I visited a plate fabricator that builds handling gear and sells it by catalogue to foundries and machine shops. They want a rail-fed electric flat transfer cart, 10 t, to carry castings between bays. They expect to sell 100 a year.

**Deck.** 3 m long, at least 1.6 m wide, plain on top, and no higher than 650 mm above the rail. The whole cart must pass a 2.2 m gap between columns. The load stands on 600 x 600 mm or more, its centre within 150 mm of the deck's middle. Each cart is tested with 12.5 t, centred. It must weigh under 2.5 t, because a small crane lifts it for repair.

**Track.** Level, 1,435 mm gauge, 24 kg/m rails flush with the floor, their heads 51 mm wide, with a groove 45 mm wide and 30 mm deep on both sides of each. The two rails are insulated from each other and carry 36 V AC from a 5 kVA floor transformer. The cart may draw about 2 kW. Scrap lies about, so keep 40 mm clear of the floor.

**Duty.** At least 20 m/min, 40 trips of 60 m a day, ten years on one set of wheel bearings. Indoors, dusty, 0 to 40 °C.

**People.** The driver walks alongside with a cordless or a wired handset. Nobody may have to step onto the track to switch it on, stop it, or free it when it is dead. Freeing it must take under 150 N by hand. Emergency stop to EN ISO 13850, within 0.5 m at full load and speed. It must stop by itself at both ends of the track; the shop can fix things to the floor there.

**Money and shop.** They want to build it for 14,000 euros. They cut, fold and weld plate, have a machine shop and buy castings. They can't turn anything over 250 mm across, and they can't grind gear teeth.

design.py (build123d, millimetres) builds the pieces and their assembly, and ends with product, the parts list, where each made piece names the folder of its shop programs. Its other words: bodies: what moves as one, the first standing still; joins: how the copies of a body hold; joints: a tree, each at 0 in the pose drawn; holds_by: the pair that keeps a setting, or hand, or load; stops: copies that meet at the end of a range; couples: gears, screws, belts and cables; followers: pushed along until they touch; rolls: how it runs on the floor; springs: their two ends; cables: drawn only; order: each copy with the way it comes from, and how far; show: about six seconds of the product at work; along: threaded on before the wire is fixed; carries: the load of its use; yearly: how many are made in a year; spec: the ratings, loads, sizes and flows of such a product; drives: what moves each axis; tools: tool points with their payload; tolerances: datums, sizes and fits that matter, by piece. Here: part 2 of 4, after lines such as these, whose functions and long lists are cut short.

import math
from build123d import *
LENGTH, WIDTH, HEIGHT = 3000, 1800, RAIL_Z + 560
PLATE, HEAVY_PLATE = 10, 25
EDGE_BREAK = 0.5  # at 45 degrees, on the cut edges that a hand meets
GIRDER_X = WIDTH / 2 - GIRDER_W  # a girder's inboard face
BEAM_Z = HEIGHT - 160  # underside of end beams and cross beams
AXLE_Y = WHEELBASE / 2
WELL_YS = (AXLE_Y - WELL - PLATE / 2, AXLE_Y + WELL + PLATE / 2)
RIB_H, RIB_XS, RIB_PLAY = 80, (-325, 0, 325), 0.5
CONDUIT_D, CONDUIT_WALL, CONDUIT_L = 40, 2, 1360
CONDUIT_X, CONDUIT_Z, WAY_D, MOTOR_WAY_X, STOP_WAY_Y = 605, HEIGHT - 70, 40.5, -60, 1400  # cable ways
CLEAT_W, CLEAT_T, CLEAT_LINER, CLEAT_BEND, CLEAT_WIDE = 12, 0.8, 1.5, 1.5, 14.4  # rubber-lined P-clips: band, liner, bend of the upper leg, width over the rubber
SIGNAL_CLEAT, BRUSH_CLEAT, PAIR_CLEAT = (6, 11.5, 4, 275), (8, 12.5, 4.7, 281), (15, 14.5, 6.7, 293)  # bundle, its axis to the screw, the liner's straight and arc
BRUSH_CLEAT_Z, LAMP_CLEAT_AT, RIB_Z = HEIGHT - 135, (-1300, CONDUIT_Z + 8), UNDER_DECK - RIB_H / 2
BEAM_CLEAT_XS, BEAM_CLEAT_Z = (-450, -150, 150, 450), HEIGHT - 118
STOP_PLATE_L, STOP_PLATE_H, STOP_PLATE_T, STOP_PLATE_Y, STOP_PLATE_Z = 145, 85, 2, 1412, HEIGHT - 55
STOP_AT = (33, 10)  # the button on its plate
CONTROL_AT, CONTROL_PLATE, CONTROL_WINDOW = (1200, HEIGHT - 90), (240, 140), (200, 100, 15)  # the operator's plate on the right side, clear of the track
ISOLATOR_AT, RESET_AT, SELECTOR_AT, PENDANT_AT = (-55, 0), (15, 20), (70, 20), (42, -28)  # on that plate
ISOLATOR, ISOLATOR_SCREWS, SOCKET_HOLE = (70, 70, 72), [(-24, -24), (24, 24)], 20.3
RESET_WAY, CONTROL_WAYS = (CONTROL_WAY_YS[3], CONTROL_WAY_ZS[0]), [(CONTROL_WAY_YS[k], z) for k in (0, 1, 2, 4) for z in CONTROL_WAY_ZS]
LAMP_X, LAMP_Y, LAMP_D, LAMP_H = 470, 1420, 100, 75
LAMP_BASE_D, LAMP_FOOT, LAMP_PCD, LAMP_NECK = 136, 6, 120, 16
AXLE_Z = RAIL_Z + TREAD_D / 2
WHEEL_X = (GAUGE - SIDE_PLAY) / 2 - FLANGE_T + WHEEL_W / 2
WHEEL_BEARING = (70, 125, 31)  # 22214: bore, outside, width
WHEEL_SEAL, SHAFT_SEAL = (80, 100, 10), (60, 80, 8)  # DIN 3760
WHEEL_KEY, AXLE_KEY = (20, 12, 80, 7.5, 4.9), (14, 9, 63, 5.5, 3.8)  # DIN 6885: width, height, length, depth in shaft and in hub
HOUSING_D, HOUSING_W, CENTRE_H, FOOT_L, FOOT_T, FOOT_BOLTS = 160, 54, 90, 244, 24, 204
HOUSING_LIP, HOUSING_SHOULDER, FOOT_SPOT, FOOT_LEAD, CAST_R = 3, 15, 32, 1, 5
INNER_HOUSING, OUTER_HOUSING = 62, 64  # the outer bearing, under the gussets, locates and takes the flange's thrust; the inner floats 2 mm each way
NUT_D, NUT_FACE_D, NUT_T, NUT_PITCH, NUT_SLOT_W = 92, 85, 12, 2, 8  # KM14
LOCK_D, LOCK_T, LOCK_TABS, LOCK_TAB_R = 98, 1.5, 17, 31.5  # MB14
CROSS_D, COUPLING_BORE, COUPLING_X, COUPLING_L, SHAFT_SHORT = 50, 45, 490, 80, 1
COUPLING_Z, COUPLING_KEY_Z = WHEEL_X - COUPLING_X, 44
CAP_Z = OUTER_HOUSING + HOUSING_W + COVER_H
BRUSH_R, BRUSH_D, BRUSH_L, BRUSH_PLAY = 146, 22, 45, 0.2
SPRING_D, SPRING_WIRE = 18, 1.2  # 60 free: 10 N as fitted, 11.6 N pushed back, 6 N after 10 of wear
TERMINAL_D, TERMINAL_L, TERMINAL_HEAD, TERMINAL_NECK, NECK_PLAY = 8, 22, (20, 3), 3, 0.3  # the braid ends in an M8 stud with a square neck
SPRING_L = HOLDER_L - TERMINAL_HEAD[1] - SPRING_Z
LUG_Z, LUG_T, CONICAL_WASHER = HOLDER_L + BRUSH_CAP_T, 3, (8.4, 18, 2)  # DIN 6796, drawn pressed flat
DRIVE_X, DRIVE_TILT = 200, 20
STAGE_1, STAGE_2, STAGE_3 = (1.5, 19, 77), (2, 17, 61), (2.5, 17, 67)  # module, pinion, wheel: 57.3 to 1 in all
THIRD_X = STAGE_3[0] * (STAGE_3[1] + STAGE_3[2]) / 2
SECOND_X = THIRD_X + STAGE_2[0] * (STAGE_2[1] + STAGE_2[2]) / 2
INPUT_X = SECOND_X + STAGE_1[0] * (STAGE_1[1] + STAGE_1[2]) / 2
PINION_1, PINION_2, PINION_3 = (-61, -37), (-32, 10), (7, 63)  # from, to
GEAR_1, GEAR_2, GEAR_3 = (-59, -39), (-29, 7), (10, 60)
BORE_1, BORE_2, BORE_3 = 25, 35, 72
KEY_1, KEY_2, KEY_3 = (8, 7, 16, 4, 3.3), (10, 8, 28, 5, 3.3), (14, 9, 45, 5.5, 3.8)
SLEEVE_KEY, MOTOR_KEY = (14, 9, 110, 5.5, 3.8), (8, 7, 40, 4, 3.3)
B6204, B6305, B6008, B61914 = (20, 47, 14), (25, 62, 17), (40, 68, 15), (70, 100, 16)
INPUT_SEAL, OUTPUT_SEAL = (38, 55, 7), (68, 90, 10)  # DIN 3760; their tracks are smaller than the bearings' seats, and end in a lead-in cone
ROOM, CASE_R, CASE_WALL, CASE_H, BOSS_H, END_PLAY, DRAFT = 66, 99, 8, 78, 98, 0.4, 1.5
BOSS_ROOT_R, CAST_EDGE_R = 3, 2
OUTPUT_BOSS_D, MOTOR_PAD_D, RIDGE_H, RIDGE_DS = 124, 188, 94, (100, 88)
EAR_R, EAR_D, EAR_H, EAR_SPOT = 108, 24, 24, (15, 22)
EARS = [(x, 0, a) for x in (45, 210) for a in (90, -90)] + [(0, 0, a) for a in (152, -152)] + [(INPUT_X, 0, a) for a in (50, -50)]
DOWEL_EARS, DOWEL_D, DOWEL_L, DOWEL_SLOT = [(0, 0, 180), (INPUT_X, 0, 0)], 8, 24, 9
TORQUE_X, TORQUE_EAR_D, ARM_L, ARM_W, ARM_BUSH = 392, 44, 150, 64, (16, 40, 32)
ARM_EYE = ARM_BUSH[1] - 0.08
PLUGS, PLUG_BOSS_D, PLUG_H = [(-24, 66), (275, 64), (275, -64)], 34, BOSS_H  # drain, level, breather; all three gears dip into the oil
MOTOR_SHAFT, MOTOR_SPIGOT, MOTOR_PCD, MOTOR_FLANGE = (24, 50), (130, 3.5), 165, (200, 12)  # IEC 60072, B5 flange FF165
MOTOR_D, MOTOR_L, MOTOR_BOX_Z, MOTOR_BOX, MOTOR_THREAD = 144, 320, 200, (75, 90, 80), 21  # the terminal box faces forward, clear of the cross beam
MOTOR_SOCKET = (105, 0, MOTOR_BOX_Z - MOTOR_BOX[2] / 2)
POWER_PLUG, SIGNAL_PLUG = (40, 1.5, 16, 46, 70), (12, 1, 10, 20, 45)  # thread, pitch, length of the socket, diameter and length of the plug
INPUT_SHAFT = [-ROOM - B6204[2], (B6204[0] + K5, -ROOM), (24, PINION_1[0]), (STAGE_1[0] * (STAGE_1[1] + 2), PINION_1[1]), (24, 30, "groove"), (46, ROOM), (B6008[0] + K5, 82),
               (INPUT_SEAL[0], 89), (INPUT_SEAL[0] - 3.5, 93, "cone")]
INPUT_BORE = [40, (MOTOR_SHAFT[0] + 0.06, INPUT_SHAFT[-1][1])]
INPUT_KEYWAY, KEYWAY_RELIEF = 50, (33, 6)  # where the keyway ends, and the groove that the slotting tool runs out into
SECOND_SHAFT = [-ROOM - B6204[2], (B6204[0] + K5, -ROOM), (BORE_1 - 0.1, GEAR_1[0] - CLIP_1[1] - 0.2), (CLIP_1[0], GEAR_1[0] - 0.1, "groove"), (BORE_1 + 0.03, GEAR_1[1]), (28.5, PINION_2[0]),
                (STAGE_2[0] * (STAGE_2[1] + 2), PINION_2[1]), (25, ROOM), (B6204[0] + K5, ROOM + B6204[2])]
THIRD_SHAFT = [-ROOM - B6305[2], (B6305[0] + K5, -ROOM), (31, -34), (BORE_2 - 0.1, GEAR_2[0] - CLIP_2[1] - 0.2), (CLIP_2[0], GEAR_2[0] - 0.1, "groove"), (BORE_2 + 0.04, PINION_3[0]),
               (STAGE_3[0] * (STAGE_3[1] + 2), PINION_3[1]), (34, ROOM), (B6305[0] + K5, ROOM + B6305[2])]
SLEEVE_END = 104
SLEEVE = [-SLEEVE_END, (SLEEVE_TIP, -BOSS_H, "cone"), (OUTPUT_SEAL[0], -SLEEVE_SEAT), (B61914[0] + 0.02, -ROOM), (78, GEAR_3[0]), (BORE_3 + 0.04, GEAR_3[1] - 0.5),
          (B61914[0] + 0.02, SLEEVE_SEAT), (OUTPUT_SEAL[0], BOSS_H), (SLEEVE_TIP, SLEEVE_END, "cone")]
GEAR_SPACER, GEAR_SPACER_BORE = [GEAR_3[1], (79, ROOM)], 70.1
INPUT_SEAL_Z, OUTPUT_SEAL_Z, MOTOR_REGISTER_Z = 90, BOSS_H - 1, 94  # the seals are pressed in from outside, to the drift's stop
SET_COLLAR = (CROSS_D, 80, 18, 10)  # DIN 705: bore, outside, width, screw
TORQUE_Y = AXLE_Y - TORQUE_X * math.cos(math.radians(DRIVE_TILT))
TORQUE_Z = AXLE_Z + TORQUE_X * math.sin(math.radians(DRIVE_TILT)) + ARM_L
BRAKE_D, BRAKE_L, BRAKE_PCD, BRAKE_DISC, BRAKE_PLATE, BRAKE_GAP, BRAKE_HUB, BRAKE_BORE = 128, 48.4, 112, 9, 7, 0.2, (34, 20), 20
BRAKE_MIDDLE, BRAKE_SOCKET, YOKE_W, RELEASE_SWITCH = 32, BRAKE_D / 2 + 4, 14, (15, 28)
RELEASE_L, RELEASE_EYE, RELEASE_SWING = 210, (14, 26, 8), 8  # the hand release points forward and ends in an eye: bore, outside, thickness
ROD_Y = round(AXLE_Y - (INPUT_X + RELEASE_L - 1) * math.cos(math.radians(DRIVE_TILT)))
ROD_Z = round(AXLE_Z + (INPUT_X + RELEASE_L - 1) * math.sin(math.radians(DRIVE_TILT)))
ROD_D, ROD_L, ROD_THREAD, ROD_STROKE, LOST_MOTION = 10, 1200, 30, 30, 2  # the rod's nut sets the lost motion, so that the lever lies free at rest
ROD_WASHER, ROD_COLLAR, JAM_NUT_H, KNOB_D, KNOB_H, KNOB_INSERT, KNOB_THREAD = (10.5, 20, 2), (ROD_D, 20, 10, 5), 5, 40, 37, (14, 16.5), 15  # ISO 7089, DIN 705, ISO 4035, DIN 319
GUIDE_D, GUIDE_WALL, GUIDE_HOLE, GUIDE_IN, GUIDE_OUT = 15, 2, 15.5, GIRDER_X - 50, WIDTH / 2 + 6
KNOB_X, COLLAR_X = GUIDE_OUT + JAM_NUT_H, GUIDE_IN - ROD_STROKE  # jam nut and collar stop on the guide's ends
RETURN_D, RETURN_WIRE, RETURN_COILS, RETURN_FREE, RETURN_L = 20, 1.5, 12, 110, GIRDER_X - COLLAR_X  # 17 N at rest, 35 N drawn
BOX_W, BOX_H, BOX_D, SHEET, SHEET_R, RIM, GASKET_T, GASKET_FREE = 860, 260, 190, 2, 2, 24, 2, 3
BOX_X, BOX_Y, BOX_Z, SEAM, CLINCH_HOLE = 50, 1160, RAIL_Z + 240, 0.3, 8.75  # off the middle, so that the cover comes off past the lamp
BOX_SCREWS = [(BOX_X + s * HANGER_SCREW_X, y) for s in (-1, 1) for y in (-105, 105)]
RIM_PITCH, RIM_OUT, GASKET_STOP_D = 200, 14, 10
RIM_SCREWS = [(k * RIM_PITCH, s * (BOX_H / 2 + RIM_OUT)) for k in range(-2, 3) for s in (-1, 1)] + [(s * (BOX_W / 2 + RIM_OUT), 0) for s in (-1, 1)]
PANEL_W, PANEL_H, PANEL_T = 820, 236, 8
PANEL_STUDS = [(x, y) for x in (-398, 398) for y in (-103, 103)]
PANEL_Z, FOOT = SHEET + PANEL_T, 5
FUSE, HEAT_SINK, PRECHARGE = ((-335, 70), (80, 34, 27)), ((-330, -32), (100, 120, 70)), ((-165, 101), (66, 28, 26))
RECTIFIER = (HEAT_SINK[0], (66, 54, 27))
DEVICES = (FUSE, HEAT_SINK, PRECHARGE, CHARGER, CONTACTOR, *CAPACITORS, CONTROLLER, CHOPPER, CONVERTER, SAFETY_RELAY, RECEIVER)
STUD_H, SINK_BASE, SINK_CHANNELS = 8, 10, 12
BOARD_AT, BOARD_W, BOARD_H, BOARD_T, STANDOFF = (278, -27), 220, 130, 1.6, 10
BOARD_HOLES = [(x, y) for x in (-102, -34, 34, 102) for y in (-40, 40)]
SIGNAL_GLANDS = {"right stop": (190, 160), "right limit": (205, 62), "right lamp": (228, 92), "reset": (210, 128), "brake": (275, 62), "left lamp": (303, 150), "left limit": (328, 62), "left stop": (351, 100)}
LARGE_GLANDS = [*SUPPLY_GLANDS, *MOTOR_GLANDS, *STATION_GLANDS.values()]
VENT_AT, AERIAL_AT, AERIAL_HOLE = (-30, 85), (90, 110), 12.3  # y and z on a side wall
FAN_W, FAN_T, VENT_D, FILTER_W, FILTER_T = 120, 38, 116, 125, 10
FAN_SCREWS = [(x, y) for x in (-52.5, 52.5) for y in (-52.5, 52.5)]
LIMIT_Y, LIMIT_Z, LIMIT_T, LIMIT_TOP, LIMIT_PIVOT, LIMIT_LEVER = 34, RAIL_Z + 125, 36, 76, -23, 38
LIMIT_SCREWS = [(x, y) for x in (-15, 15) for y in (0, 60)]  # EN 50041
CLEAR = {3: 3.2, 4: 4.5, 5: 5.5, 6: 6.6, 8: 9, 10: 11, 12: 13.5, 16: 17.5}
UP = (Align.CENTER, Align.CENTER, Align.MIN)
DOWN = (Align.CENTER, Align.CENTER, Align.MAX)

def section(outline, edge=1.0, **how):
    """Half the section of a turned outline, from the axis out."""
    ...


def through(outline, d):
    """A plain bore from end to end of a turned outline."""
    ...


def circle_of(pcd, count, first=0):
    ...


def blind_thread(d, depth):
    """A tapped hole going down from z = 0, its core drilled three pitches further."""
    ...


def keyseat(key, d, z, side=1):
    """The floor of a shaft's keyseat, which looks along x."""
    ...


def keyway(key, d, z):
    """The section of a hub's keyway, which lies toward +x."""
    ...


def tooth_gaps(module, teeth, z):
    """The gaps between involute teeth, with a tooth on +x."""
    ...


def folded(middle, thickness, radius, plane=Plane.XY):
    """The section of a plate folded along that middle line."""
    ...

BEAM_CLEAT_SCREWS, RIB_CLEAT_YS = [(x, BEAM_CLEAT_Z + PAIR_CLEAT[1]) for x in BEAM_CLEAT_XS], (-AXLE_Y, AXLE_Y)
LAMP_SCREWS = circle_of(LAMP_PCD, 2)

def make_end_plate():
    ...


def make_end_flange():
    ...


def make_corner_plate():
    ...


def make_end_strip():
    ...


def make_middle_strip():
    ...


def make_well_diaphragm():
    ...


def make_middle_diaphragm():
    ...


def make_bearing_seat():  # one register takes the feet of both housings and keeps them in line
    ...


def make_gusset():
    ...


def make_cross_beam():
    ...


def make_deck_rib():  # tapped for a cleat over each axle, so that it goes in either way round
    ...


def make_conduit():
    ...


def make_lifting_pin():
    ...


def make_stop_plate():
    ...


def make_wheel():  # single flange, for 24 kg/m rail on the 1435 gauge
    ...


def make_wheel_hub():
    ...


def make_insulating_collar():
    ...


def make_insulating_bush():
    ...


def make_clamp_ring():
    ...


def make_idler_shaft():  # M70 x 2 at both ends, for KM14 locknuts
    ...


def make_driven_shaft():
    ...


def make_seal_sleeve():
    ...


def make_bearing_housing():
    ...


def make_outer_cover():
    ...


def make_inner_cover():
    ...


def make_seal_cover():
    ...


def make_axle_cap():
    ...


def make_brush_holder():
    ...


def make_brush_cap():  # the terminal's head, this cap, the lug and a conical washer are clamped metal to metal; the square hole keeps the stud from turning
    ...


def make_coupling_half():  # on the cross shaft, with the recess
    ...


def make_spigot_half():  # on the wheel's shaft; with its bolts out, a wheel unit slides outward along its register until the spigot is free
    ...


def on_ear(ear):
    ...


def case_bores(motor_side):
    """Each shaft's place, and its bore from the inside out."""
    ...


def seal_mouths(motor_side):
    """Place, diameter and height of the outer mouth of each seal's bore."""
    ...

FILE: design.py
def case_room():
    with BuildPart() as room:
        with BuildSketch():
            SlotCenterPoint((INPUT_X / 2, 0), (INPUT_X, 0), 2 * (CASE_R - CASE_WALL))
        extrude(amount=ROOM, taper=DRAFT)
        fillet(room.edges().group_by(Axis.Z)[-1], 4)
    return room.part


def boss(d, high):
    """A drafted boss on the case's outside, with a fillet at its root where the roof has room for one. A top that stays as cast is rounded, a milled one chamfered."""
    radius = lambda z: d / 2 - (z - ROOM) * math.tan(math.radians(DRAFT))
    root = CASE_H - 0.2
    with BuildPart() as part:
        with BuildSketch(Plane.XZ) as half:
            if d < MOTOR_PAD_D:
                Polygon((0, ROOM), (d / 2, ROOM), (d / 2 + BOSS_ROOT_R + 0.5, root), (radius(root), root), (radius(high), high), (0, high), align=None)
                fillet(half.vertices().sort_by_distance((radius(root), root))[0], BOSS_ROOT_R)
            else:
                Polygon((0, ROOM), (d / 2, ROOM), (radius(high), high), (0, high), align=None)
            rim = half.vertices().sort_by_distance((radius(high), high))[0]
            if d in (MOTOR_PAD_D, PLUG_BOSS_D):
                chamfer(rim, EDGE_BREAK)
            else:
                fillet(rim, CAST_EDGE_R)
        revolve(axis=Axis.Z)
    return part.part


def case_casting(motor_side, stock=0):
    """Half the case as cast, from its split face at z = 0; stock stands on the motor pad and the plug bosses."""
    with BuildPart() as case:
        with BuildSketch():
            SlotCenterPoint((INPUT_X / 2, 0), (INPUT_X, 0), 2 * CASE_R)
        extrude(amount=CASE_H, taper=DRAFT)
        fillet(case.edges().group_by(Axis.Z)[-1], CASE_WALL)
        bosses = [((0, 0), OUTPUT_BOSS_D, BOSS_H), ((THIRD_X, 0), RIDGE_DS[0], RIDGE_H), ((SECOND_X, 0), RIDGE_DS[1], RIDGE_H - 3)]
        if motor_side:
            bosses += [((INPUT_X, 0), MOTOR_PAD_D, BOSS_H + stock)]
        else:
            bosses += [((INPUT_X, 0), RIDGE_DS[1] - 4, RIDGE_H - 3), *[(at, PLUG_BOSS_D, PLUG_H + stock) for at in PLUGS]]
        for at, d, high in bosses:
            with Locations(at):
                add(boss(d, high))
        with BuildPart() as ears:
            with BuildSketch():
                for x, y, angle in EARS + DOWEL_EARS[:1 + motor_side]:
                    with Locations(Location((x, y), angle)):
                        SlotCenterPoint((EAR_R - EAR_D / 2, 0), (EAR_R, 0), EAR_D)
                if not motor_side:
                    SlotCenterPoint((INPUT_X + EAR_R, 0), (TORQUE_X, 0), TORQUE_EAR_D)
            extrude(amount=EAR_H, taper=DRAFT)
            fillet(ears.edges().group_by(Axis.Z)[-1], CAST_EDGE_R)
        add(case_room(), mode=Mode.SUBTRACT)
    return case.part


MOTOR_HOLES = [(INPUT_X + x, y) for x, y in circle_of(MOTOR_PCD, 4, 45)]


def case_half(motor_side):
    with BuildPart() as case:
        add(case_casting(motor_side))
        for x, bore in case_bores(motor_side):
            revolve(Pos(x, 0) * section(bore, 0, inside=True), Axis((x, 0, 0), (0, 0, 1)), mode=Mode.SUBTRACT)
            with Locations((x, 0, ROOM - 1)):  # lead-in for the bearing
                Cone(bore[1][0] / 2 + 2, bore[1][0] / 2, 2, align=UP, mode=Mode.SUBTRACT)
        for x, d, z in seal_mouths(motor_side):
            with Locations((x, 0, z + 1)):  # lead-in for the seal
                Cone(d / 2, d / 2 + 2, 2, align=DOWN, mode=Mode.SUBTRACT)
        with Locations(*map(on_ear, DOWEL_EARS)):
            Cylinder(DOWEL_D / 2, EAR_H, align=UP, mode=Mode.SUBTRACT)
        with Locations(*map(on_ear, EARS)):
            Cylinder((8 if motor_side else CLEAR[8]) / 2, EAR_H, align=UP, mode=Mode.SUBTRACT)
        if motor_side:
            with BuildSketch(), Locations(on_ear(DOWEL_EARS[1])):  # the second dowel sets only the angle
                SlotOverall(DOWEL_SLOT, DOWEL_D)
            extrude(amount=EAR_H, mode=Mode.SUBTRACT)
            with Locations((INPUT_X, 0, BOSS_H)):
                Cylinder(MOTOR_SPIGOT[0] / 2, BOSS_H - MOTOR_REGISTER_Z, align=DOWN, mode=Mode.SUBTRACT)
            with Locations(*[(x, y, BOSS_H) for x, y in MOTOR_HOLES]):
                add(blind_thread(10, MOTOR_THREAD), mode=Mode.SUBTRACT)
        else:
            with Locations(*[(*on_ear(ear), EAR_SPOT[1]) for ear in EARS]):
                Cylinder(EAR_SPOT[0] / 2, EAR_H, align=UP, mode=Mode.SUBTRACT)
            with Locations(*[(*on_ear(ear), EAR_H) for ear in DOWEL_EARS]):
                Cone(DOWEL_D / 2, DOWEL_D / 2 + EDGE_BREAK, EDGE_BREAK, align=DOWN, mode=Mode.SUBTRACT)
            with Locations(*PLUGS, (TORQUE_X, 0)):
                Hole(16 / 2)
    return case.part


def make_motor_case():
    return case_half(True)


def make_plain_case():
    return case_half(False)


def make_input_shaft():  # takes the IEC motor shaft 24 x 50
    with BuildPart() as shaft:
        revolve(section(INPUT_SHAFT, 0.5), Axis.Z)
        revolve(section(INPUT_BORE, 0.5, inside=True, open_ends=(False, True)), Axis.Z, mode=Mode.SUBTRACT)
        with Locations((0, 0, INPUT_KEYWAY)):
            Cylinder(KEYWAY_RELIEF[0] / 2, KEYWAY_RELIEF[1], align=DOWN, mode=Mode.SUBTRACT)
        extrude(keyway(MOTOR_KEY, MOTOR_SHAFT[0], INPUT_KEYWAY), MOTOR_SHAFT[1], mode=Mode.SUBTRACT)
        extrude(tooth_gaps(*STAGE_1[:2], PINION_1[0]), PINION_1[1] - PINION_1[0], dir=(0, 0, 1), mode=Mode.SUBTRACT)
    return shaft.part


def make_second_shaft():
    with BuildPart() as shaft:
        revolve(section(SECOND_SHAFT, 0.5), Axis.Z)
        extrude(keyseat(KEY_1, BORE_1, sum(GEAR_1) / 2), KEY_1[1], mode=Mode.SUBTRACT)
        extrude(tooth_gaps(*STAGE_2[:2], PINION_2[0]), PINION_2[1] - PINION_2[0], dir=(0, 0, 1), mode=Mode.SUBTRACT)
    return shaft.part


def make_third_shaft():
    with BuildPart() as shaft:
        revolve(section(THIRD_SHAFT, 0.5), Axis.Z)
        extrude(keyseat(KEY_2, BORE_2, sum(GEAR_2) / 2), KEY_2[1], mode=Mode.SUBTRACT)
        extrude(tooth_gaps(*STAGE_3[:2], PINION_3[0]), PINION_3[1] - PINION_3[0], dir=(0, 0, 1), mode=Mode.SUBTRACT)
    return shaft.part


def make_output_sleeve():
    with BuildPart() as sleeve:
        revolve(section(SLEEVE, 0.5), Axis.Z)
        revolve(section(through(SLEEVE, CROSS_D), 0.5, inside=True), Axis.Z, mode=Mode.SUBTRACT)
        extrude(keyway(SLEEVE_KEY, CROSS_D, -SLEEVE_END), 2 * SLEEVE_END, mode=Mode.SUBTRACT)
        extrude(keyseat(KEY_3, BORE_3, sum(GEAR_3) / 2, -1), KEY_3[1], mode=Mode.SUBTRACT)
    return sleeve.part


def gear_blank(stage, span):
    return [span[0], (stage[0] * (stage[2] + 2), span[1])]


def gear(stage, span, bore, key):
    blank = gear_blank(stage, span)
    with BuildPart() as wheel:
        revolve(section(blank, 0.5), Axis.Z)
        revolve(section(through(blank, bore), 0.5, inside=True), Axis.Z, mode=Mode.SUBTRACT)
        extrude(keyway(key, bore, span[0]), span[1] - span[0], mode=Mode.SUBTRACT)
        extrude(tooth_gaps(stage[0], stage[2], span[0]), span[1] - span[0], dir=(0, 0, 1), mode=Mode.SUBTRACT)
    return wheel.part


def make_first_gear():
    return gear(STAGE_1, GEAR_1, BORE_1, KEY_1)


def make_second_gear():
    return gear(STAGE_2, GEAR_2, BORE_2, KEY_2)


def make_output_gear():
    return gear(STAGE_3, GEAR_3, BORE_3, KEY_3)


def make_gear_spacer():
    with BuildPart() as spacer:
        revolve(section(GEAR_SPACER, 0.5), Axis.Z)
        revolve(section(through(GEAR_SPACER, GEAR_SPACER_BORE), 0.5, inside=True), Axis.Z, mode=Mode.SUBTRACT)
    return spacer.part


def make_torque_arm():
    with BuildPart() as arm:
        with BuildSketch():
            SlotCenterToCenter(ARM_L, ARM_W)
        extrude(amount=HEAVY_PLATE)
        with Locations(*[(x, y, HEAVY_PLATE) for x, y in circle_of(ARM_L, 2)]):
            CounterSinkHole(ARM_EYE / 2, ARM_EYE / 2 + 1, counter_sink_angle=90)
    return arm.part


def make_release_rod():  # M10 at both ends
    with BuildPart() as rod:
        revolve(section([0, (ROD_D, ROD_L)]), Axis.Z)
    return rod.part


def make_rod_guide():
    with BuildPart() as tube:
        Cylinder(GUIDE_D / 2, GUIDE_OUT - GUIDE_IN, align=UP)
        Hole(GUIDE_D / 2 - GUIDE_WALL)
    return tube.part


def make_return_spring():  # over the guide, between the inner web and the rod's collar
    with BuildPart() as spring:
        Cylinder(RETURN_D / 2, RETURN_L, align=UP)
        Hole(RETURN_D / 2 - RETURN_WIRE)
    return spring.part


# ---- Cabinet
ROOF_HOLES = [(at, 20.3) for at in LARGE_GLANDS] + [(at, 16.3) for at in SIGNAL_GLANDS.values()]
SIDE_HOLES = [(1, AERIAL_AT, AERIAL_HOLE), (1, VENT_AT, VENT_D), (-1, VENT_AT, VENT_D)]
SIDE_HOLES += [(side, (VENT_AT[0] + y, VENT_AT[1] + z), CLEAR[4]) for side in (1, -1) for y, z in FAN_SCREWS]
CORNER = SHEET + SHEET_R


def hat(across):
    """The middle line through rim, wall, back, wall and rim."""
    half = [(across / 2 - SHEET / 2, SHEET / 2), (across / 2 - SHEET / 2, BOX_D - SHEET / 2), (across / 2 + RIM, BOX_D - SHEET / 2)]
    return [(-u, v) for u, v in half[::-1]] + half


def device_holes(device):
    (x, y), size = device
    return [(x + s * (size[0] / 2 + 7), y) for s in (-1, 1)]


def make_cabinet():  # folded from one blank
    # The corner seams and bend reliefs are TIG welded shut and dressed; they are drawn open, as folded
    with BuildPart() as box:
        extrude(folded(hat(BOX_H), SHEET, SHEET_R, Plane.YZ), BOX_W / 2 - CORNER, both=True)
        extrude(folded(hat(BOX_W), SHEET, SHEET_R, Plane.XZ), BOX_H / 2 - CORNER, both=True)
        with GridLocations(BOX_W - SHEET, 0, 2, 1):  # the side walls run on to close the corners
            with Locations((0, 0, BOX_D / 2)):
                Box(SHEET, BOX_H - 2 * SHEET - 2 * SEAM, BOX_D - 2 * CORNER - 2 * SHEET)
        with Locations((0, 0, BOX_D)):  # and so do the rims
            with GridLocations(0, BOX_H + RIM + CORNER, 1, 2):
                Box(BOX_W + 2 * RIM, RIM - CORNER, SHEET, align=DOWN)
            with GridLocations(BOX_W + RIM + CORNER, 0, 2, 1):
                Box(RIM - CORNER, BOX_H + 2 * CORNER - 2 * SEAM, SHEET, align=DOWN)
        rim = box.edges().filter_by(Plane.XY).filter_by_position(Axis.Z, BOX_D - SHEET, BOX_D)
        chamfer([edge for axis in (Axis.X, Axis.Y) for end in (0, -1) for edge in rim.group_by(axis)[end]], EDGE_BREAK)
        with BuildSketch(Plane.XY.offset(CORNER)):  # edge breaks along the corner seams
            for spacing in ((BOX_W - 2 * CORNER, BOX_H), (BOX_W, BOX_H - 2 * SHEET - 2 * SEAM)):
                with GridLocations(*spacing, 2, 2):
                    RegularPolygon(EDGE_BREAK, 4)
        extrude(amount=BOX_D - 2 * CORNER, mode=Mode.SUBTRACT)
        for places, z, d in ((BOX_SCREWS, 0, CLEAR[8]), (PANEL_STUDS, 0, 6), (RIM_SCREWS, BOX_D - SHEET, CLINCH_HOLE)):
            with Locations(*[(x, y, z) for x, y in places]):
                Cylinder(d / 2, SHEET, align=UP, mode=Mode.SUBTRACT)
        for (x, z), d in ROOF_HOLES:
            with Locations(Plane((x, BOX_H / 2, z), z_dir=(0, 1, 0))):
                Cylinder(d / 2, SHEET, align=DOWN, mode=Mode.SUBTRACT)
        for side, (y, z), d in SIDE_HOLES:
            with Locations(Plane((side * BOX_W / 2, y, z), z_dir=(side, 0, 0))):
                Cylinder(d / 2, SHEET, align=DOWN, mode=Mode.SUBTRACT)
    return box.part


def lid_outline(hole):
    with BuildSketch() as lid:
        RectangleRounded(BOX_W + 2 * RIM, BOX_H + 2 * RIM, 4)
        with Locations(*RIM_SCREWS):
            Circle(hole / 2, mode=Mode.SUBTRACT)
    return lid.sketch


def make_cabinet_cover():
    with BuildPart() as cover:
        extrude(lid_outline(7), SHEET)
        chamfer([edge for face in cover.faces().filter_by(Plane.XY) for edge in face.outer_wire().edges()], EDGE_BREAK)
    return cover.part


def make_cover_gasket():  # foam 3 thick, squeezed to the 2 of the stops in its holes
    with BuildPart() as gasket:
        with BuildSketch():
            add(lid_outline(GASKET_STOP_D))
            RectangleRounded(BOX_W + CORNER, BOX_H + CORNER, 4, mode=Mode.SUBTRACT)
        extrude(amount=GASKET_FREE)
    return gasket.part


PANEL_BOARD_HOLES = [(BOARD_AT[0] + x, BOARD_AT[1] + y) for x, y in BOARD_HOLES]
PANEL_DEVICE_HOLES = [at for device in DEVICES for at in device_holes(device)]
SINK_HOLES = device_holes(((0, 0), RECTIFIER[1]))


def make_mounting_plate():  # the cabinet's screws pass through it, so that the hangers carry its devices
    with BuildPart() as plate:
        with BuildSketch():
            RectangleRounded(PANEL_W, PANEL_H, 5)
        extrude(amount=PANEL_T)
        for places, d in ((BOX_SCREWS, CLEAR[8]), (PANEL_STUDS, CLEAR[6]), (PANEL_DEVICE_HOLES, 5), (PANEL_BOARD_HOLES, 3)):
            with Locations(*places):
                Hole(d / 2)
    return plate.part


def make_control_board():
    with BuildPart() as board:
        Box(BOARD_W, BOARD_H, BOARD_T, align=UP)
        with Locations(*BOARD_HOLES):
            Hole(CLEAR[3] / 2)
    return board.part


# ---- Bought parts, to their catalogue sizes
def hexagon(flats, z=0):
    with BuildSketch(Plane.XY.offset(z)) as six:
        RegularPolygon(flats / 2, 6, major_radius=False)
    return six.sketch


def make_ring(bore, outside, width):
    with BuildPart() as ring:
        Cylinder(outside / 2, width, align=UP)
        Hole(bore / 2)
    return ring.part


def make_cap_screw(d, length):  # ISO 4762
    with BuildPart() as screw:
        revolve(section([-length, (d, 0), ({4: 7, 5: 8.5, 6: 10, 8: 13, 10: 16, 12: 18}[d], d)], 0.5), Axis.Z)
        extrude(hexagon({4: 3, 5: 4, 6: 5, 8: 6, 10: 8, 12: 10}[d], d), -0.55 * d, mode=Mode.SUBTRACT)
    return screw.part


def make_hex_bolt(d, length):  # ISO 4017
    with BuildPart() as bolt:
        Cylinder(d / 2, length, align=DOWN)
        extrude(hexagon(1.5 * d), 0.625 * d)
    return bolt.part


def make_dome_screw(d, length, head, high, socket):  # ISO 7380 and ISO 7045
    with BuildPart() as screw:
        Cylinder(head / 2, high, align=UP)
        fillet(screw.edges().group_by(Axis.Z)[-1], 0.75 * high)
        Cylinder(d / 2, length, align=DOWN)
        extrude(hexagon(socket, high), -0.6 * high, mode=Mode.SUBTRACT)
    return screw.part


def make_set_screw(d, length):  # ISO 4026
    with BuildPart() as screw:
        revolve(section([-length, (d, 0)], 0.6), Axis.Z)
        extrude(hexagon(d / 2), -d / 2, mode=Mode.SUBTRACT)
    return screw.part


def make_nut(d, flats, high, collar=0):  # ISO 4032, or ISO 10511 with its collar
    with BuildPart() as nut:
        extrude(hexagon(flats), high)
        if collar:
            Cylinder(0.47 * flats, high + collar, align=UP)
        Hole(d / 2)
    return nut.part


def make_pin(d, length):
    with BuildPart() as pin:
        revolve(section([0, (d, length)], 0.6), Axis.Z)
    return pin.part


def make_clinch_nut():
    with BuildPart() as nut:
        revolve(section([-0.9, (CLINCH_HOLE, 0), (11, 4)], 0), Axis.Z)
        Hole(6 / 2)
    return nut.part


def make_standoff():
    with BuildPart() as standoff:
        extrude(hexagon(5.5), STANDOFF)
        Cylinder(3 / 2, 6, align=DOWN)
        with Locations((0, 0, STANDOFF)):
            Hole(3 / 2, 7)
    return standoff.part


def raceway(bore, outside, width, gap=0):
    land, track = bore + 0.32 * (outside - bore) + 2 * gap, bore + 0.22 * (outside - bore) + 2 * gap
    return [0, (land, 0.25 * width + gap), (track, 0.75 * width - gap), (land, width)]


def make_inner_ring(bore, outside, width):
    with BuildPart() as ring:
        revolve(section(raceway(bore, outside, width), 0), Axis.Z)
        Hole(bore / 2)
    return ring.part


def make_outer_ring(bore, outside, width):  # with its rolling elements and cage
    with BuildPart() as ring:
        Cylinder(outside / 2, width, align=UP)
        revolve(section(raceway(bore, outside, width, 0.05), 0), Axis.Z, mode=Mode.SUBTRACT)
        with Locations((0, 0, 0), (0, 0, width)):
            Cylinder((outside - 0.3 * (outside - bore)) / 2, 0.6, mode=Mode.SUBTRACT)
    return ring.part


def make_seal(bore, outside, width):  # DIN 3760 A: air side on z = 0
    lip, case = bore / 2, outside / 2
    with BuildPart() as seal:
        with BuildSketch(Plane.XZ):
            Polygon((lip + 1, 0), (case, 0), (case, width), (case - 2, width), (case - 2, 2), (lip + 3, 2), (lip + 3, width - 1), (lip + 1, width - 1),
                    (lip, width - 2), (lip, width - 2.5), (lip + 1, width - 4), align=None)
        revolve(axis=Axis.Z)
    return seal.part


def make_key(key):  # DIN 6885 A
    with BuildPart() as bar:
        with BuildSketch():
            SlotOverall(key[2], key[0])
        extrude(amount=key[1])
    return bar.part


def make_circlip(groove, thick, wide):  # DIN 471
    with BuildPart() as clip:
        Cylinder(groove / 2 + wide, thick, align=UP)
        Hole(groove / 2)
        Box(wide, groove, 2 * thick, align=(Align.CENTER, Align.MAX, Align.CENTER), mode=Mode.SUBTRACT)
    return clip.part


def make_locknut():
    with BuildPart() as nut:
        Cylinder(NUT_D / 2, NUT_T, align=UP)
        Cone(NUT_FACE_D / 2, NUT_FACE_D / 2 + 1.7 * NUT_T, NUT_T, align=UP, mode=Mode.INTERSECT)
        Hole(WHEEL_BEARING[0] / 2)
        with PolarLocations(NUT_D / 2, 4):
            Box(NUT_D - NUT_FACE_D, NUT_SLOT_W, 2 * NUT_T, mode=Mode.SUBTRACT)
    return nut.part

def make_lock_washer():  # one tab is bent into a slot of the nut once that is tight; here it goes in already bent
    bore, face, tip = WHEEL_BEARING[0] / 2 + 0.1, NUT_FACE_D / 2, LOCK_D / 2
    rise, flat = (tip - face) * math.tan(math.radians(25)), (Align.MIN, Align.CENTER, Align.MIN)
    with BuildPart() as washer:
        with BuildSketch(Plane.XZ):
            Polygon((bore, 0), (face, 0), (tip, rise), (tip, rise + LOCK_T), (face, LOCK_T), (bore, LOCK_T), align=None)
        revolve(axis=Axis.Z)
        with PolarLocations(face + 0.2, LOCK_TABS, 180 / LOCK_TABS):
            Box(tip, NUT_SLOT_W, NUT_T, align=flat, mode=Mode.SUBTRACT)
        with Locations((face + 0.2, 0)):
            Box(tip, 2 * NUT_SLOT_W, NUT_T, align=flat, mode=Mode.SUBTRACT)
            Box(LOCK_T, NUT_SLOT_W - 0.4, NUT_SLOT_W, align=flat)
        with Locations((LOCK_TAB_R, 0)):
            Box(bore + 1 - LOCK_TAB_R, NUT_SLOT_W, LOCK_T, align=flat)
    return washer.part


def make_set_collar(bore, outside, width, screw):  # DIN 705 A
    with BuildPart() as collar:
        Cylinder(outside / 2, width)
        Hole(bore / 2)
        with Locations(Plane.YZ):
            Cylinder(screw / 2, outside, align=UP, mode=Mode.SUBTRACT)
    return collar.part


def make_knob_insert():
    with BuildPart() as insert:
        Cylinder(KNOB_INSERT[0] / 2, KNOB_INSERT[1], align=UP)
        Cylinder(ROD_D / 2, KNOB_THREAD, align=UP, mode=Mode.SUBTRACT)
    return insert.part


def make_knob_ball():  # DIN 319 E
    with BuildPart() as ball:
        with Locations((0, 0, KNOB_H - KNOB_D / 2)):
            Sphere(KNOB_D / 2)
        Cylinder(KNOB_D, KNOB_D, align=DOWN, mode=Mode.SUBTRACT)
        Cylinder(KNOB_INSERT[0] / 2, KNOB_INSERT[1], align=UP, mode=Mode.SUBTRACT)
    return ball.part


def stand_off(cleat):
    """From the face that a cleat is screwed to, to its bundle's axis."""
    return cleat[0] / 2 + CLEAT_LINER + CLEAT_T


def make_cleat_band(cleat):  # the bundle runs along y, the screw stands at +x
    high, end, upper = stand_off(cleat), cleat[1] + CLEAT_W / 2, 1.5 * CLEAT_T + 0.2
    loop, bend = high - CLEAT_T / 2, CLEAT_BEND + CLEAT_T / 2
    fall = math.degrees(math.asin((high - upper - bend) / (loop + bend)))
    knee = (loop + bend) * math.cos(math.radians(fall))
    with BuildPart() as band:
        with BuildLine(Plane.XZ) as path:
            Line((end, CLEAT_T / 2), (0, CLEAT_T / 2))
            CenterArc((0, high), loop, -90, -270 - fall)
            CenterArc((knee, upper + bend), bend, 180 - fall, 90 + fall)
            Line((knee, upper), (end, upper))
        with BuildSketch(Plane((end, 0, CLEAT_T / 2), (0, 1, 0), (-1, 0, 0))):
            Rectangle(CLEAT_W, CLEAT_T)
        sweep(path=path.line)
        with Locations((cleat[1], 0)):
            Cylinder(5.3 / 2, CLEAT_W, mode=Mode.SUBTRACT)
        fillet(band.edges().filter_by(Axis.Z).group_by(Axis.X)[-1], 0.4 * CLEAT_W)
    return band.part


def make_cleat_liner(cleat):  # a rubber channel that grips the band's edges
    lip = CLEAT_T
    with BuildPart() as liner:
        with BuildSketch(Plane.YZ) as channel:
            with Locations((0, -lip)):
                Rectangle(CLEAT_WIDE, lip + CLEAT_T + CLEAT_LINER, align=(Align.CENTER, Align.MIN))
            with Locations((0, CLEAT_T / 2)):
                Rectangle(CLEAT_W + 0.1, CLEAT_T + 0.1, mode=Mode.SUBTRACT)
            Rectangle(CLEAT_W - 4, 2 * lip, align=(Align.CENTER, Align.MAX), mode=Mode.SUBTRACT)
        extrude(amount=cleat[2])
        revolve(channel.sketch, Axis((0, 0, stand_off(cleat)), (0, 1, 0)), cleat[3])
        split(bisect_by=Plane.XY)
    return liner.part


def make_grease_nipple():  # DIN 71412 A
    with BuildPart() as nipple:
        revolve(section([-5.5, (8, 0), (4.5, 6), (6.5, 10)]), Axis.Z)
        extrude(hexagon(9), 3)
    return nipple.part


def make_angled_nipple():  # DIN 71412 C; its head points along x
    with BuildPart() as nipple:
        revolve(section([-5.5, (8, 0)], open_ends=(True, False)), Axis.Z)
        Box(9, 9, 18, align=UP)
        with Locations(Plane((0, 0, 13), z_dir=(1, 0, 0))):
            Cylinder(4.5 / 2, 10, align=UP)
            with Locations((0, 0, 10)):
                Cone(6.5 / 2, 4.5 / 2, 4, align=UP)
    return nipple.part


def make_plug(breather=False):  # DIN 908
    with BuildPart() as plug:
        revolve(section([-12, (16, 0), (21, 3)], 0.5), Axis.Z)
        if breather:
            extrude(hexagon(17, 3), 12)
        else:
            extrude(hexagon(8, 3), -7.5, mode=Mode.SUBTRACT)
    return plug.part


def make_arm_bush():  # the bolt clamps the inner sleeve, which stands proud of the outer one
    bore, outside, long = ARM_BUSH
    with BuildPart() as bush:
        revolve(section([0, (bore + 8, 3), (outside, long - 3), (bore + 8, long)], 0.5), Axis.Z)
        Hole(bore / 2)
    return bush.part


def make_carbon_brush():
    with BuildPart() as brush:
        Cylinder((BRUSH_D - BRUSH_PLAY) / 2, BRUSH_L, align=UP)
    return brush.part


def make_brush_lead():  # the terminal stud that the braid is brazed into; its head seats the spring
    under_cap = SPRING_L + TERMINAL_HEAD[1]
    with BuildPart() as lead:
        revolve(section([SPRING_L, (TERMINAL_HEAD[0], under_cap), (TERMINAL_D, under_cap + TERMINAL_L)], 0), Axis.Z)
        with BuildSketch(Plane.XY.offset(under_cap)):
            RectangleRounded(TERMINAL_D, TERMINAL_D, 1)
        extrude(amount=TERMINAL_NECK)
    return lead.part


def make_cable_lug():
    with BuildPart() as lug:
        with BuildSketch():
            SlotCenterPoint((0, 5), (0, 10), 17)
        extrude(amount=LUG_T)
        Hole(8.4 / 2)
        with Locations(Plane((0, 14, 5), z_dir=(0, 1, 0))):
            Cylinder(5, 20, align=UP)
    return lug.part


def make_motor_stator():
    with BuildPart() as stator:
        revolve(section([-MOTOR_SPIGOT[1], (MOTOR_SPIGOT[0] - 0.04, 0), MOTOR_FLANGE, (MOTOR_D - 10, 40), (MOTOR_D, 245), (MOTOR_D - 4, MOTOR_L)], 0.5), Axis.Z)
        with Locations((MOTOR_D / 2 - 16, 0, MOTOR_BOX_Z)):  # terminal box
            Box(*MOTOR_BOX, align=(Align.MIN, Align.CENTER, Align.CENTER))
        with Locations(MOTOR_SOCKET):
            Cylinder(POWER_PLUG[0] / 2, POWER_PLUG[2], align=DOWN)
        with Locations(*[Location((0, 0, 275), (0, 90, 0)), Location((0, 0, 275), (90, 0, 0))]):  # brush caps
            Cylinder(16, MOTOR_D + 12)
        revolve(section([-MOTOR_SPIGOT[1], (25.1, 30), (101, 300), (25.1, MOTOR_L)], 0, inside=True), Axis.Z, mode=Mode.SUBTRACT)
        with Locations(*circle_of(MOTOR_PCD, 4, 45)):
            Cylinder(CLEAR[10] / 2, MOTOR_FLANGE[1], align=UP, mode=Mode.SUBTRACT)
        with Locations(*[(x, y, MOTOR_L) for x, y in circle_of(BRAKE_PCD, 3)]):
            Hole(6 / 2, 15)
    return stator.part


def make_motor_rotor():  # with the keys of both shaft ends
    with BuildPart() as rotor:
        revolve(section([-MOTOR_SHAFT[1], (MOTOR_SHAFT[0], 0), (25, 30.2), (32, 55), (100, 225), (32, 250), (70, 292), (32, 299.8), (25, MOTOR_L - 2), (BRAKE_BORE, MOTOR_L + 26)], 0.5), Axis.Z)
        extrude(keyseat(MOTOR_KEY, MOTOR_SHAFT[0], -MOTOR_SHAFT[1] / 2), MOTOR_KEY[1])
        extrude(keyseat((6, 6, 18, 3.5), BRAKE_BORE, MOTOR_L + 11), 6)
    return rotor.part


def make_brake_body():
    low = BRAKE_DISC + BRAKE_PLATE + BRAKE_GAP
    with BuildPart() as body:
        revolve(section([low, (BRAKE_D, BRAKE_L)]), Axis.Z)
        with Locations(*circle_of(BRAKE_PCD, 3)):
            Cylinder(5, low + 1, align=UP)
            Hole(6.4 / 2)
        Hole(BRAKE_HUB[0] / 2 + 0.5)
        with Locations(Plane((-BRAKE_SOCKET, 0, BRAKE_MIDDLE), z_dir=(-1, 0, 0))):  # the socket on its boss
            Cylinder(8, 5, align=DOWN)
            Cylinder(SIGNAL_PLUG[0] / 2, SIGNAL_PLUG[2], align=UP)
        with Locations(*[Plane((0, s * (BRAKE_D / 2 - 6), BRAKE_MIDDLE), z_dir=(0, s, 0)) for s in (-1, 1)]):
            Cylinder(4, 8, align=UP, mode=Mode.SUBTRACT)
        with Locations((BRAKE_D / 2 - 2, 0, BRAKE_MIDDLE + YOKE_W / 2)):  # the switch that the yoke rests on
            Box(*RELEASE_SWITCH, BRAKE_L - BRAKE_MIDDLE - YOKE_W / 2, align=(Align.MIN, Align.CENTER, Align.MIN))
    return body.part


def make_brake_lever():  # a yoke on two pins; it draws the plate back against the springs, and these return it
    with BuildPart() as lever:
        with Locations((0, 0, BRAKE_MIDDLE)):
            Cylinder(BRAKE_D / 2 + 6, YOKE_W)
            Hole(BRAKE_D / 2 + 2)
            with Locations((-8, 0)):
                Box(BRAKE_D, 2 * BRAKE_D, YOKE_W, align=(Align.MAX, Align.CENTER, Align.CENTER), mode=Mode.SUBTRACT)
            with Locations(*[Plane((0, s * (BRAKE_D / 2 - 6), 0), z_dir=(0, s, 0)) for s in (-1, 1)]):
                Cylinder(4, 10, align=UP)
            with Locations(Plane((RELEASE_L, 0, 0), z_dir=(1, 0, 0))):
                Cylinder(RELEASE_EYE[2] / 2 - 0.2, RELEASE_L - BRAKE_D / 2 - 4, align=DOWN)
            with Locations(Plane((RELEASE_L - RELEASE_EYE[1], 0, 0), z_dir=(1, 0, 0))):
                Cylinder(5, RELEASE_L - RELEASE_EYE[1] - BRAKE_D / 2 - 4, align=DOWN)
            with Locations((RELEASE_L, 0)):
                Cylinder(RELEASE_EYE[1] / 2, RELEASE_EYE[2])
                Hole(RELEASE_EYE[0] / 2)
    return lever.part


def make_round_plug(size):  # keyed; its ring nut screws onto the socket
    thread_d, _, socket_l, d, long = size
    with BuildPart() as plug:
        revolve(section([0, (d, 0.7 * long), (0.7 * d, long)]), Axis.Z)
        Cylinder(thread_d / 2, socket_l + 1, align=UP, mode=Mode.SUBTRACT)
    return plug.part


def make_brake_plate():
    with BuildPart() as plate:
        revolve(section([BRAKE_DISC, (BRAKE_D - 1, BRAKE_DISC + BRAKE_PLATE)], 0), Axis.Z)
        Hole(BRAKE_HUB[0] / 2 + 0.5)
        with Locations(*circle_of(BRAKE_PCD, 3)):
            Hole(5.2)
    return plate.part


def make_brake_disc():
    with BuildPart() as disc:
        revolve(section([0, (BRAKE_PCD - 12, BRAKE_DISC), BRAKE_HUB], 0), Axis.Z)
        Hole(BRAKE_BORE / 2)
        extrude(keyway((6, 6, 18, 3.5, 2.8), BRAKE_BORE, 0), BRAKE_HUB[1], mode=Mode.SUBTRACT)
    return disc.part


def make_lamp_base():
    with BuildPart() as base:
        revolve(section([-PLATE - 8 - SIGNAL_PLUG[2], (SIGNAL_PLUG[0], -PLATE - 8), (LAMP_NECK, 0), (LAMP_BASE_D, LAMP_FOOT), (LAMP_D + 4, 30)]), Axis.Z)
        with Locations(*LAMP_SCREWS):
            Hole(CLEAR[6] / 2)
    return base.part


def make_lamp_lens():
    with BuildPart() as lens:
        revolve(section([30, (LAMP_D, LAMP_H)], 0), Axis.Z)
        fillet(lens.edges().group_by(Axis.Z)[-1], 0.3 * LAMP_D)
    return lens.part


def make_button_body():  # collar, and the threaded neck for a 22.3 hole
    with BuildPart() as body:
        revolve(section([-13, (22, 0), (29.5, 11)], 0.5), Axis.Z)
    return body.part


def make_button_head(d, low, high):
    with BuildPart() as head:
        revolve(section([11, (18, low), (d, high)], 0), Axis.Z)
        fillet(head.edges().group_by(Axis.Z)[-1], 0.7 * min(high - low, d / 2))
    return head.part


def make_selector_head():  # the lock, with its key in
    with BuildPart() as head:
        revolve(section([11, (22, 15)], 0), Axis.Z)
        with BuildSketch(Plane.YZ):
            with Locations((0, 18)):
                Rectangle(8, 10)
            with Locations((0, 32)):
                RectangleRounded(24, 20, 7)
        extrude(amount=1, both=True)
    return head.part


def make_button_contacts(blocks=2):
    with BuildPart() as contacts:
        with Locations((0, 0, -13)):
            Box(29.5, 29.5, 6, align=DOWN)
            with Locations((0, 0, -6)), GridLocations(10, 0, blocks, 1):
                Box(9.7, 38, 28, align=DOWN)
    return contacts.part


def make_isolator_body():
    with BuildPart() as body:
        with Locations((0, 0, -SHEET)):
            Box(*ISOLATOR, align=DOWN)
        fillet(body.edges().filter_by(Axis.Z), 4)
        with Locations(*[(x, y, -SHEET) for x, y in ISOLATOR_SCREWS]):
            Hole(5 / 2, 10)
    return body.part


def make_isolator_handle():
    with BuildPart() as handle:
        Box(64, 64, 3, align=UP)
        with Locations(*ISOLATOR_SCREWS):
            Hole(CLEAR[5] / 2)
        revolve(section([-SHEET, (22, 0), (48, 14)], 0), Axis.Z)
        Box(12, 56, 32, align=UP)
    return handle.part


def make_panel_fitting(outline, flats, bore=0):  # a gland, socket or aerial, on its threaded neck
    with BuildPart() as fitting:
        revolve(section(outline, 0.5), Axis.Z)
        extrude(hexagon(flats), 5)
        if bore:
            Hole(bore / 2)
    return fitting.part


def make_grommet():
    with BuildPart() as grommet:
        revolve(section([-PLATE / 2 - 3, (48, -PLATE / 2), (WAY_D, PLATE / 2), (48, PLATE / 2 + 3)], 0), Axis.Z)
        Hole(32 / 2)
    return grommet.part


def make_conduit_bush():
    with BuildPart() as bush:
        revolve(section([-14, (CONDUIT_D - 2 * CONDUIT_WALL, 0), (CONDUIT_D + 2, 3)], 0.5), Axis.Z)
        Hole(32 / 2)
    return bush.part


def make_limit_switch():  # head down, socket up
    with BuildPart() as switch:
        with Locations((0, 30, 0)):
            Box(40, 76, LIMIT_T, align=UP)
        with Locations((0, LIMIT_PIVOT, LIMIT_T / 2)):
            Box(30, 30, LIMIT_T - 6)
        with Locations(Plane((0, LIMIT_TOP, LIMIT_T / 2), z_dir=(0, 1, 0))):
            Cylinder(10, 10, align=DOWN)
            Cylinder(SIGNAL_PLUG[0] / 2, SIGNAL_PLUG[2], align=UP)
        with Locations(*LIMIT_SCREWS):
            Hole(5.3 / 2)
    return switch.part


def make_limit_lever():  # a ramp on the floor swings it aside
    with BuildPart() as lever:
        with BuildSketch(Plane.XY.offset(LIMIT_T)):
            SlotCenterPoint((0, LIMIT_PIVOT - LIMIT_LEVER / 2), (0, LIMIT_PIVOT), 14)
        extrude(amount=6)
        with Locations((0, LIMIT_PIVOT, LIMIT_T)):
            Cylinder(4, 6)
        with Locations((0, LIMIT_PIVOT - LIMIT_LEVER, LIMIT_T + 6)):
            Cylinder(19 / 2, 8, align=UP)
    return lever.part


def make_device(device, studs=(), round_body=False):  # a unit on two feet, its terminals on top
    wide, high, deep = device[1]
    with BuildPart() as unit:
        Box(wide + 28, min(high, 40), FOOT, align=UP)
        if round_body:
            Cylinder(wide / 2, deep, align=UP)
        else:
            Box(wide, high, deep, align=UP)
        chamfer(unit.edges().group_by(Axis.Z)[-1], 2)
        for x, y in studs:
            with Locations((x, y, deep)):
                Cylinder(7, 3, align=UP)
                Cylinder(3, STUD_H, align=UP)
        with Locations(*circle_of(wide + 14, 2)):
            Hole(CLEAR[5] / 2)
    return unit.part


def make_heat_sink():  # a hollow-fin extrusion; the air runs along x
    wide, high, deep = HEAT_SINK[1]
    with BuildPart() as sink:
        add(make_device(HEAT_SINK))
        with Locations((0, 0, FOOT + 1)), GridLocations(0, (high - 2) / SINK_CHANNELS, 1, SINK_CHANNELS):
            Box(wide, (high - 2) / SINK_CHANNELS - 2, deep - SINK_BASE - FOOT - 1, align=UP, mode=Mode.SUBTRACT)
        with Locations(*[(x, y, deep) for x, y in SINK_HOLES]):
            Hole(5 / 2, SINK_BASE - 1)
    return sink.part


def make_fan():  # frame, hub and blades drawn as one
    with BuildPart() as fan:
        with BuildSketch():
            RectangleRounded(FAN_W, FAN_W, 6)
        extrude(amount=FAN_T)
        Hole(VENT_D / 2)
        with Locations(*FAN_SCREWS):
            Hole(CLEAR[4] / 2)
        Cylinder(24, FAN_T, align=UP)
        with PolarLocations(0, 4):
            Box(VENT_D / 2 + 1, 5, 4, align=(Align.MIN, Align.CENTER, Align.MIN))
        with Locations((0, 0, FAN_T / 2 + 2)), PolarLocations(20, 7):
            Box(VENT_D / 2 - 24, 32, 1.5, rotation=(45, 0, 0), align=(Align.MIN, Align.CENTER, Align.CENTER))
    return fan.part


def make_vent_filter():  # a slotted guard; the dust mat in it isn't drawn
    with BuildPart() as guard:
        with BuildSketch():
            RectangleRounded(FILTER_W, FILTER_W, 6)
        extrude(amount=FILTER_T)
        Cylinder(VENT_D / 2, FILTER_T - 2, align=UP, mode=Mode.SUBTRACT)
        with BuildSketch():
            with GridLocations(7, 0, 15, 1):
                Rectangle(5, VENT_D)
            Circle(VENT_D / 2 - 2, mode=Mode.INTERSECT)
        extrude(amount=FILTER_T, mode=Mode.SUBTRACT)
        with Locations(*FAN_SCREWS):
            Hole(CLEAR[4] / 2)
    return guard.part


# ---- Places
SIDES = [Rot(0, 0, 180), Location()]  # left, right
FLIP = Rot(180, 0, 0)
UNITS = [Location(Plane((s * WHEEL_X, y, AXLE_Z), (0, s, 0), (s, 0, 0))) for y in (-AXLE_Y, AXLE_Y) for s in (-1, 1)]  # front left, front right, rear left, rear right
SPUN = [unit * Rot(0, 0, a) for unit, a in zip(UNITS, (0, 0, 180 + DRIVE_TILT, -DRIVE_TILT))]  # the keys of the drive axle stand in line
HOUSINGS = [unit * place for unit in UNITS for place in (Location((0, 0, -INNER_HOUSING), (0, 180, 0)), Pos(0, 0, OUTER_HOUSING))]  # inner, outer
COVERS = [housing * Pos(0, 0, HOUSING_W) for housing in HOUSINGS]
WHEEL_SEALS = [housing * Pos(0, 0, HOUSING_LIP + WHEEL_SEAL[2]) * FLIP for housing in HOUSINGS]  # the lip faces the wheel: it keeps dirt out and lets spent grease pass
JOURNALS = [spun * end for spun in SPUN for end in (FLIP, Location())]
CAPS = [unit * Pos(0, 0, CAP_Z) for unit in UNITS]
HOLDERS = [unit * Location((0, BRUSH_R, GIRDER_X - WHEEL_X), (0, 180, 0)) for unit in UNITS]
DRIVE = Location(Plane((DRIVE_X, AXLE_Y, AXLE_Z), (0, -math.cos(math.radians(DRIVE_TILT)), math.sin(math.radians(DRIVE_TILT))), (-1, 0, 0)))
THIRD, SECOND, INPUT = (DRIVE * Pos(x, 0) for x in (THIRD_X, SECOND_X, INPUT_X))
CROSS = DRIVE * Location((0, 0, DRIVE_X), (0, 0, 180))
COUPLINGS = [spun * Pos(0, 0, -COUPLING_Z) * way for spun in SPUN[2:] for way in (Location(), FLIP)]  # on the wheel's shaft, on the cross shaft
SET_COLLARS = [DRIVE * Pos(0, 0, s * (SLEEVE_END + SET_COLLAR[2] / 2)) for s in (-1, 1)]
MOTOR = INPUT * Pos(0, 0, BOSS_H)
BRAKE = MOTOR * Pos(0, 0, MOTOR_L)
RELEASE = Location(Plane.YZ) * Pos(ROD_Y, ROD_Z)
ROD_COLLAR_AT = RELEASE * Pos(0, 0, COLLAR_X - ROD_COLLAR[2] / 2)
ARM_EYES = [Location(Plane.YZ) * Pos(TORQUE_Y, TORQUE_Z - drop, DRIVE_X + EAR_H) for drop in (ARM_L, 0)]
STOPS = [side * Location(Plane.YZ) * Pos(STOP_PLATE_Y, STOP_PLATE_Z, WIDTH / 2) for side in SIDES]
BUTTONS = [stop * Pos(*STOP_AT, STOP_PLATE_T) for stop in STOPS]
LAMPS = [side * Pos(-LAMP_X, LAMP_Y, BEAM_Z) * FLIP for side in SIDES]  # front right, rear left
BOX = Location(Plane((BOX_X, BOX_Y, BOX_Z), (-1, 0, 0), (0, 1, 0)))
HANGERS = [Pos(s * (RIB_XS[-1] - PLATE / 2), BOX_Y) for s in (-1, 1)]
LIMITS = [hang * Location(Plane((0, -LIMIT_Y, LIMIT_Z), (0, s, 0), (s, 0, 0))) for hang, s in zip(HANGERS, (-1, 1))]
BOARD = BOX * Pos(*BOARD_AT, PANEL_Z + STANDOFF)
POWER_GLANDS, SMALL_GLANDS = ([BOX * Location((x, BOX_H / 2, z), (-90, 0, 0)) for x, z in row] for row in (LARGE_GLANDS, SIGNAL_GLANDS.values()))
AERIAL, AIR_IN, AIR_OUT = (BOX * Location((side * BOX_W / 2, *at), (0, 90 * side, 0)) for side, at, _ in SIDE_HOLES[:3])
CONTROLS = Location(Plane.YZ) * Pos(*CONTROL_AT, WIDTH / 2)
MAIN_SWITCH, RESET, SELECTOR, PENDANT = (CONTROLS * Pos(*at, SHEET) for at in (ISOLATOR_AT, RESET_AT, SELECTOR_AT, PENDANT_AT))
MOTOR_PLUG = MOTOR * Pos(*MOTOR_SOCKET) * FLIP
BRAKE_PLUG = BRAKE * Location((-BRAKE_SOCKET, 0, BRAKE_MIDDLE), (0, -90, 0))
LAMP_PLUGS = [lamp * Pos(0, 0, -PLATE - 8) * FLIP for lamp in LAMPS]
LIMIT_PLUGS = [limit * Location((0, LIMIT_TOP, LIMIT_T / 2), (-90, 0, 0)) for limit in LIMITS]
BEHIND = Pos(0, 0, -SHEET) * FLIP
WEB_GLANDS = [Location(Plane.YZ) * Pos(*at, GIRDER_X) * FLIP for at in CONTROL_WAYS]
SMALL_WEB_GLANDS = [side * Location(Plane.YZ) * Pos(*at, GIRDER_X) * FLIP for side, at in (*((side, (STOP_WAY_Y, CONDUIT_Z)) for side in SIDES), (SIDES[1], RESET_WAY))]
BRUSH_CLEATS = [Location(Plane((s * GIRDER_X, y, BRUSH_CLEAT_Z), (0, s, 0), (-s, 0, 0))) for y in (-AXLE_Y, AXLE_Y) for s in (-1, 1)]  # over each brush
BEAM_CLEATS = [Location(Plane((x, WELL_YS[1] + PLATE / 2, BEAM_CLEAT_Z), (0, 0, 1), (0, 1, 0))) for x in BEAM_CLEAT_XS]
MOTOR_CLEAT = Location(Plane((RIB_XS[1] - PLATE / 2, RIB_CLEAT_YS[1], RIB_Z - PAIR_CLEAT[1]), (0, 0, 1), (-1, 0, 0)))
BRAKE_CLEAT = Location(Plane((RIB_XS[0] + PLATE / 2, RIB_CLEAT_YS[1], RIB_Z - SIGNAL_CLEAT[1]), (0, 0, 1), (1, 0, 0)))
LAMP_CLEAT = Location(Plane((GIRDER_X, *LAMP_CLEAT_AT), (0, 0, 1), (-1, 0, 0)))
CLEATS = {"Brush cleat": (BRUSH_CLEAT, BRUSH_CLEATS), "Pair cleat": (PAIR_CLEAT, [*BEAM_CLEATS, MOTOR_CLEAT]), "Signal cleat": (SIGNAL_CLEAT, [BRAKE_CLEAT, LAMP_CLEAT])}


def seated(key, d, z):
    """Where a key lies in its shaft."""
    return Location(Plane((d / 2 - key[3], 0, z), (0, 0, 1), (1, 0, 0)))


def floor_of(device):
    return PANEL_Z + HEAT_SINK[1][2] * (device is RECTIFIER)


def on_plate(device):
    return BOX * Pos(*device[0], floor_of(device))


if __name__ == "__main__":
    upright, across = Location(Plane.YZ), Location(Plane.XZ)
    end_plate, end_flange, corner_plate = make_end_plate(), make_end_flange(), make_corner_plate()
    end_strip, middle_strip, well_diaphragm, middle_diaphragm = make_end_strip(), make_middle_strip(), make_well_diaphragm(), make_middle_diaphragm()
    seat, gusset, beam, rib, conduit, lifting_pin, grommet = make_bearing_seat(), make_gusset(), make_cross_beam(), make_deck_rib(), make_conduit(), make_lifting_pin(), make_grommet()
    wheel, hub, collar, bush, clamp_ring, sleeve = make_wheel(), make_wheel_hub(), make_insulating_collar(), make_insulating_bush(), make_clamp_ring(), make_seal_sleeve()
    idler_shaft, driven_shaft, housing, cap = make_idler_shaft(), make_driven_shaft(), make_bearing_housing(), make_axle_cap()
    coupling_half, spigot_half, angled_nipple, signal_plug = make_coupling_half(), make_spigot_half(), make_angled_nipple(), make_round_plug(SIGNAL_PLUG)
    outer_cover, inner_cover, seal_cover, locknut, nipple = make_outer_cover(), make_inner_cover(), make_seal_cover(), make_locknut(), make_grease_nipple()
    holder, brush, brush_lead, brush_cap, lug, lug_nut = make_brush_holder(), make_carbon_brush(), make_brush_lead(), make_brush_cap(), make_cable_lug(), make_nut(8, 13, 6.8, 2.4)
    spring, lock_washer = make_ring(SPRING_D - 2 * SPRING_WIRE, SPRING_D, SPRING_L), make_lock_washer()
    inner, outer = ({size: make(*size) for size in (WHEEL_BEARING, B6204, B6305, B6008, B61914)} for make in (make_inner_ring, make_outer_ring))
    wheel_seal, shaft_seal, output_seal, wheel_key, axle_key = make_seal(*WHEEL_SEAL), make_seal(*SHAFT_SEAL), make_seal(*OUTPUT_SEAL), make_key(WHEEL_KEY), make_key(AXLE_KEY)
    screw = {size: make_cap_screw(*size) for size in ((12, 70), (10, 30), (8, 40), (8, 25), (8, 20), (6, 60), (6, 20), (6, 16), (5, 45), (5, 16), (5, 12), (4, 55), (4, 20))}
    small_washer, cabinet_washer, gasket_stop, conduit_bush = make_ring(6.4, 12, 1.6), make_ring(8.4, 16, 1.6), make_ring(6.4, GASKET_STOP_D, GASKET_T), make_conduit_bush()
    housing_bolt, arm_bolt, coupling_bolt, coupling_nut, washer = make_hex_bolt(16, 45), make_hex_bolt(16, 55), make_hex_bolt(12, 55), make_nut(12, 18, 10.8, 3.6), make_ring(17, 30, 3)
    set_screw, set_collar, dowel, plug, arm_bush = make_set_screw(10, 16), make_set_collar(*SET_COLLAR), make_pin(DOWEL_D, DOWEL_L), make_plug(), make_arm_bush()
    stop_plate, plate_screw, lamp_base, lamp_lens = make_stop_plate(), make_dome_screw(5, 12, 9.5, 2.75, 3), make_lamp_base(), make_lamp_lens()
    limit_switch, limit_lever = make_limit_switch(), make_limit_lever()
    button_body, mushroom, button_nut, contacts = make_button_body(), make_button_head(60, 20, 39), make_ring(22, 29, 6), make_button_contacts()
    stud, stud_nut, clinch_nut, lid_screw = make_pin(6, 20), make_nut(6, 10, 5.2, 1.8), make_clinch_nut(), make_dome_screw(6, 12, 10.5, 3.3, 4)
    standoff, board_screw = make_standoff(), make_dome_screw(3, 6, 5.6, 2.4, 2)
    power_gland, small_gland = make_panel_fitting([-9, (20, 0), (21, 12), (24, 27)], 25, 9), make_panel_fitting([-8, (16, 0), (17, 10), (19, 23)], 20, 7)
    power_nut, small_nut = make_nut(20, 26, 6), make_nut(16, 22, 5)
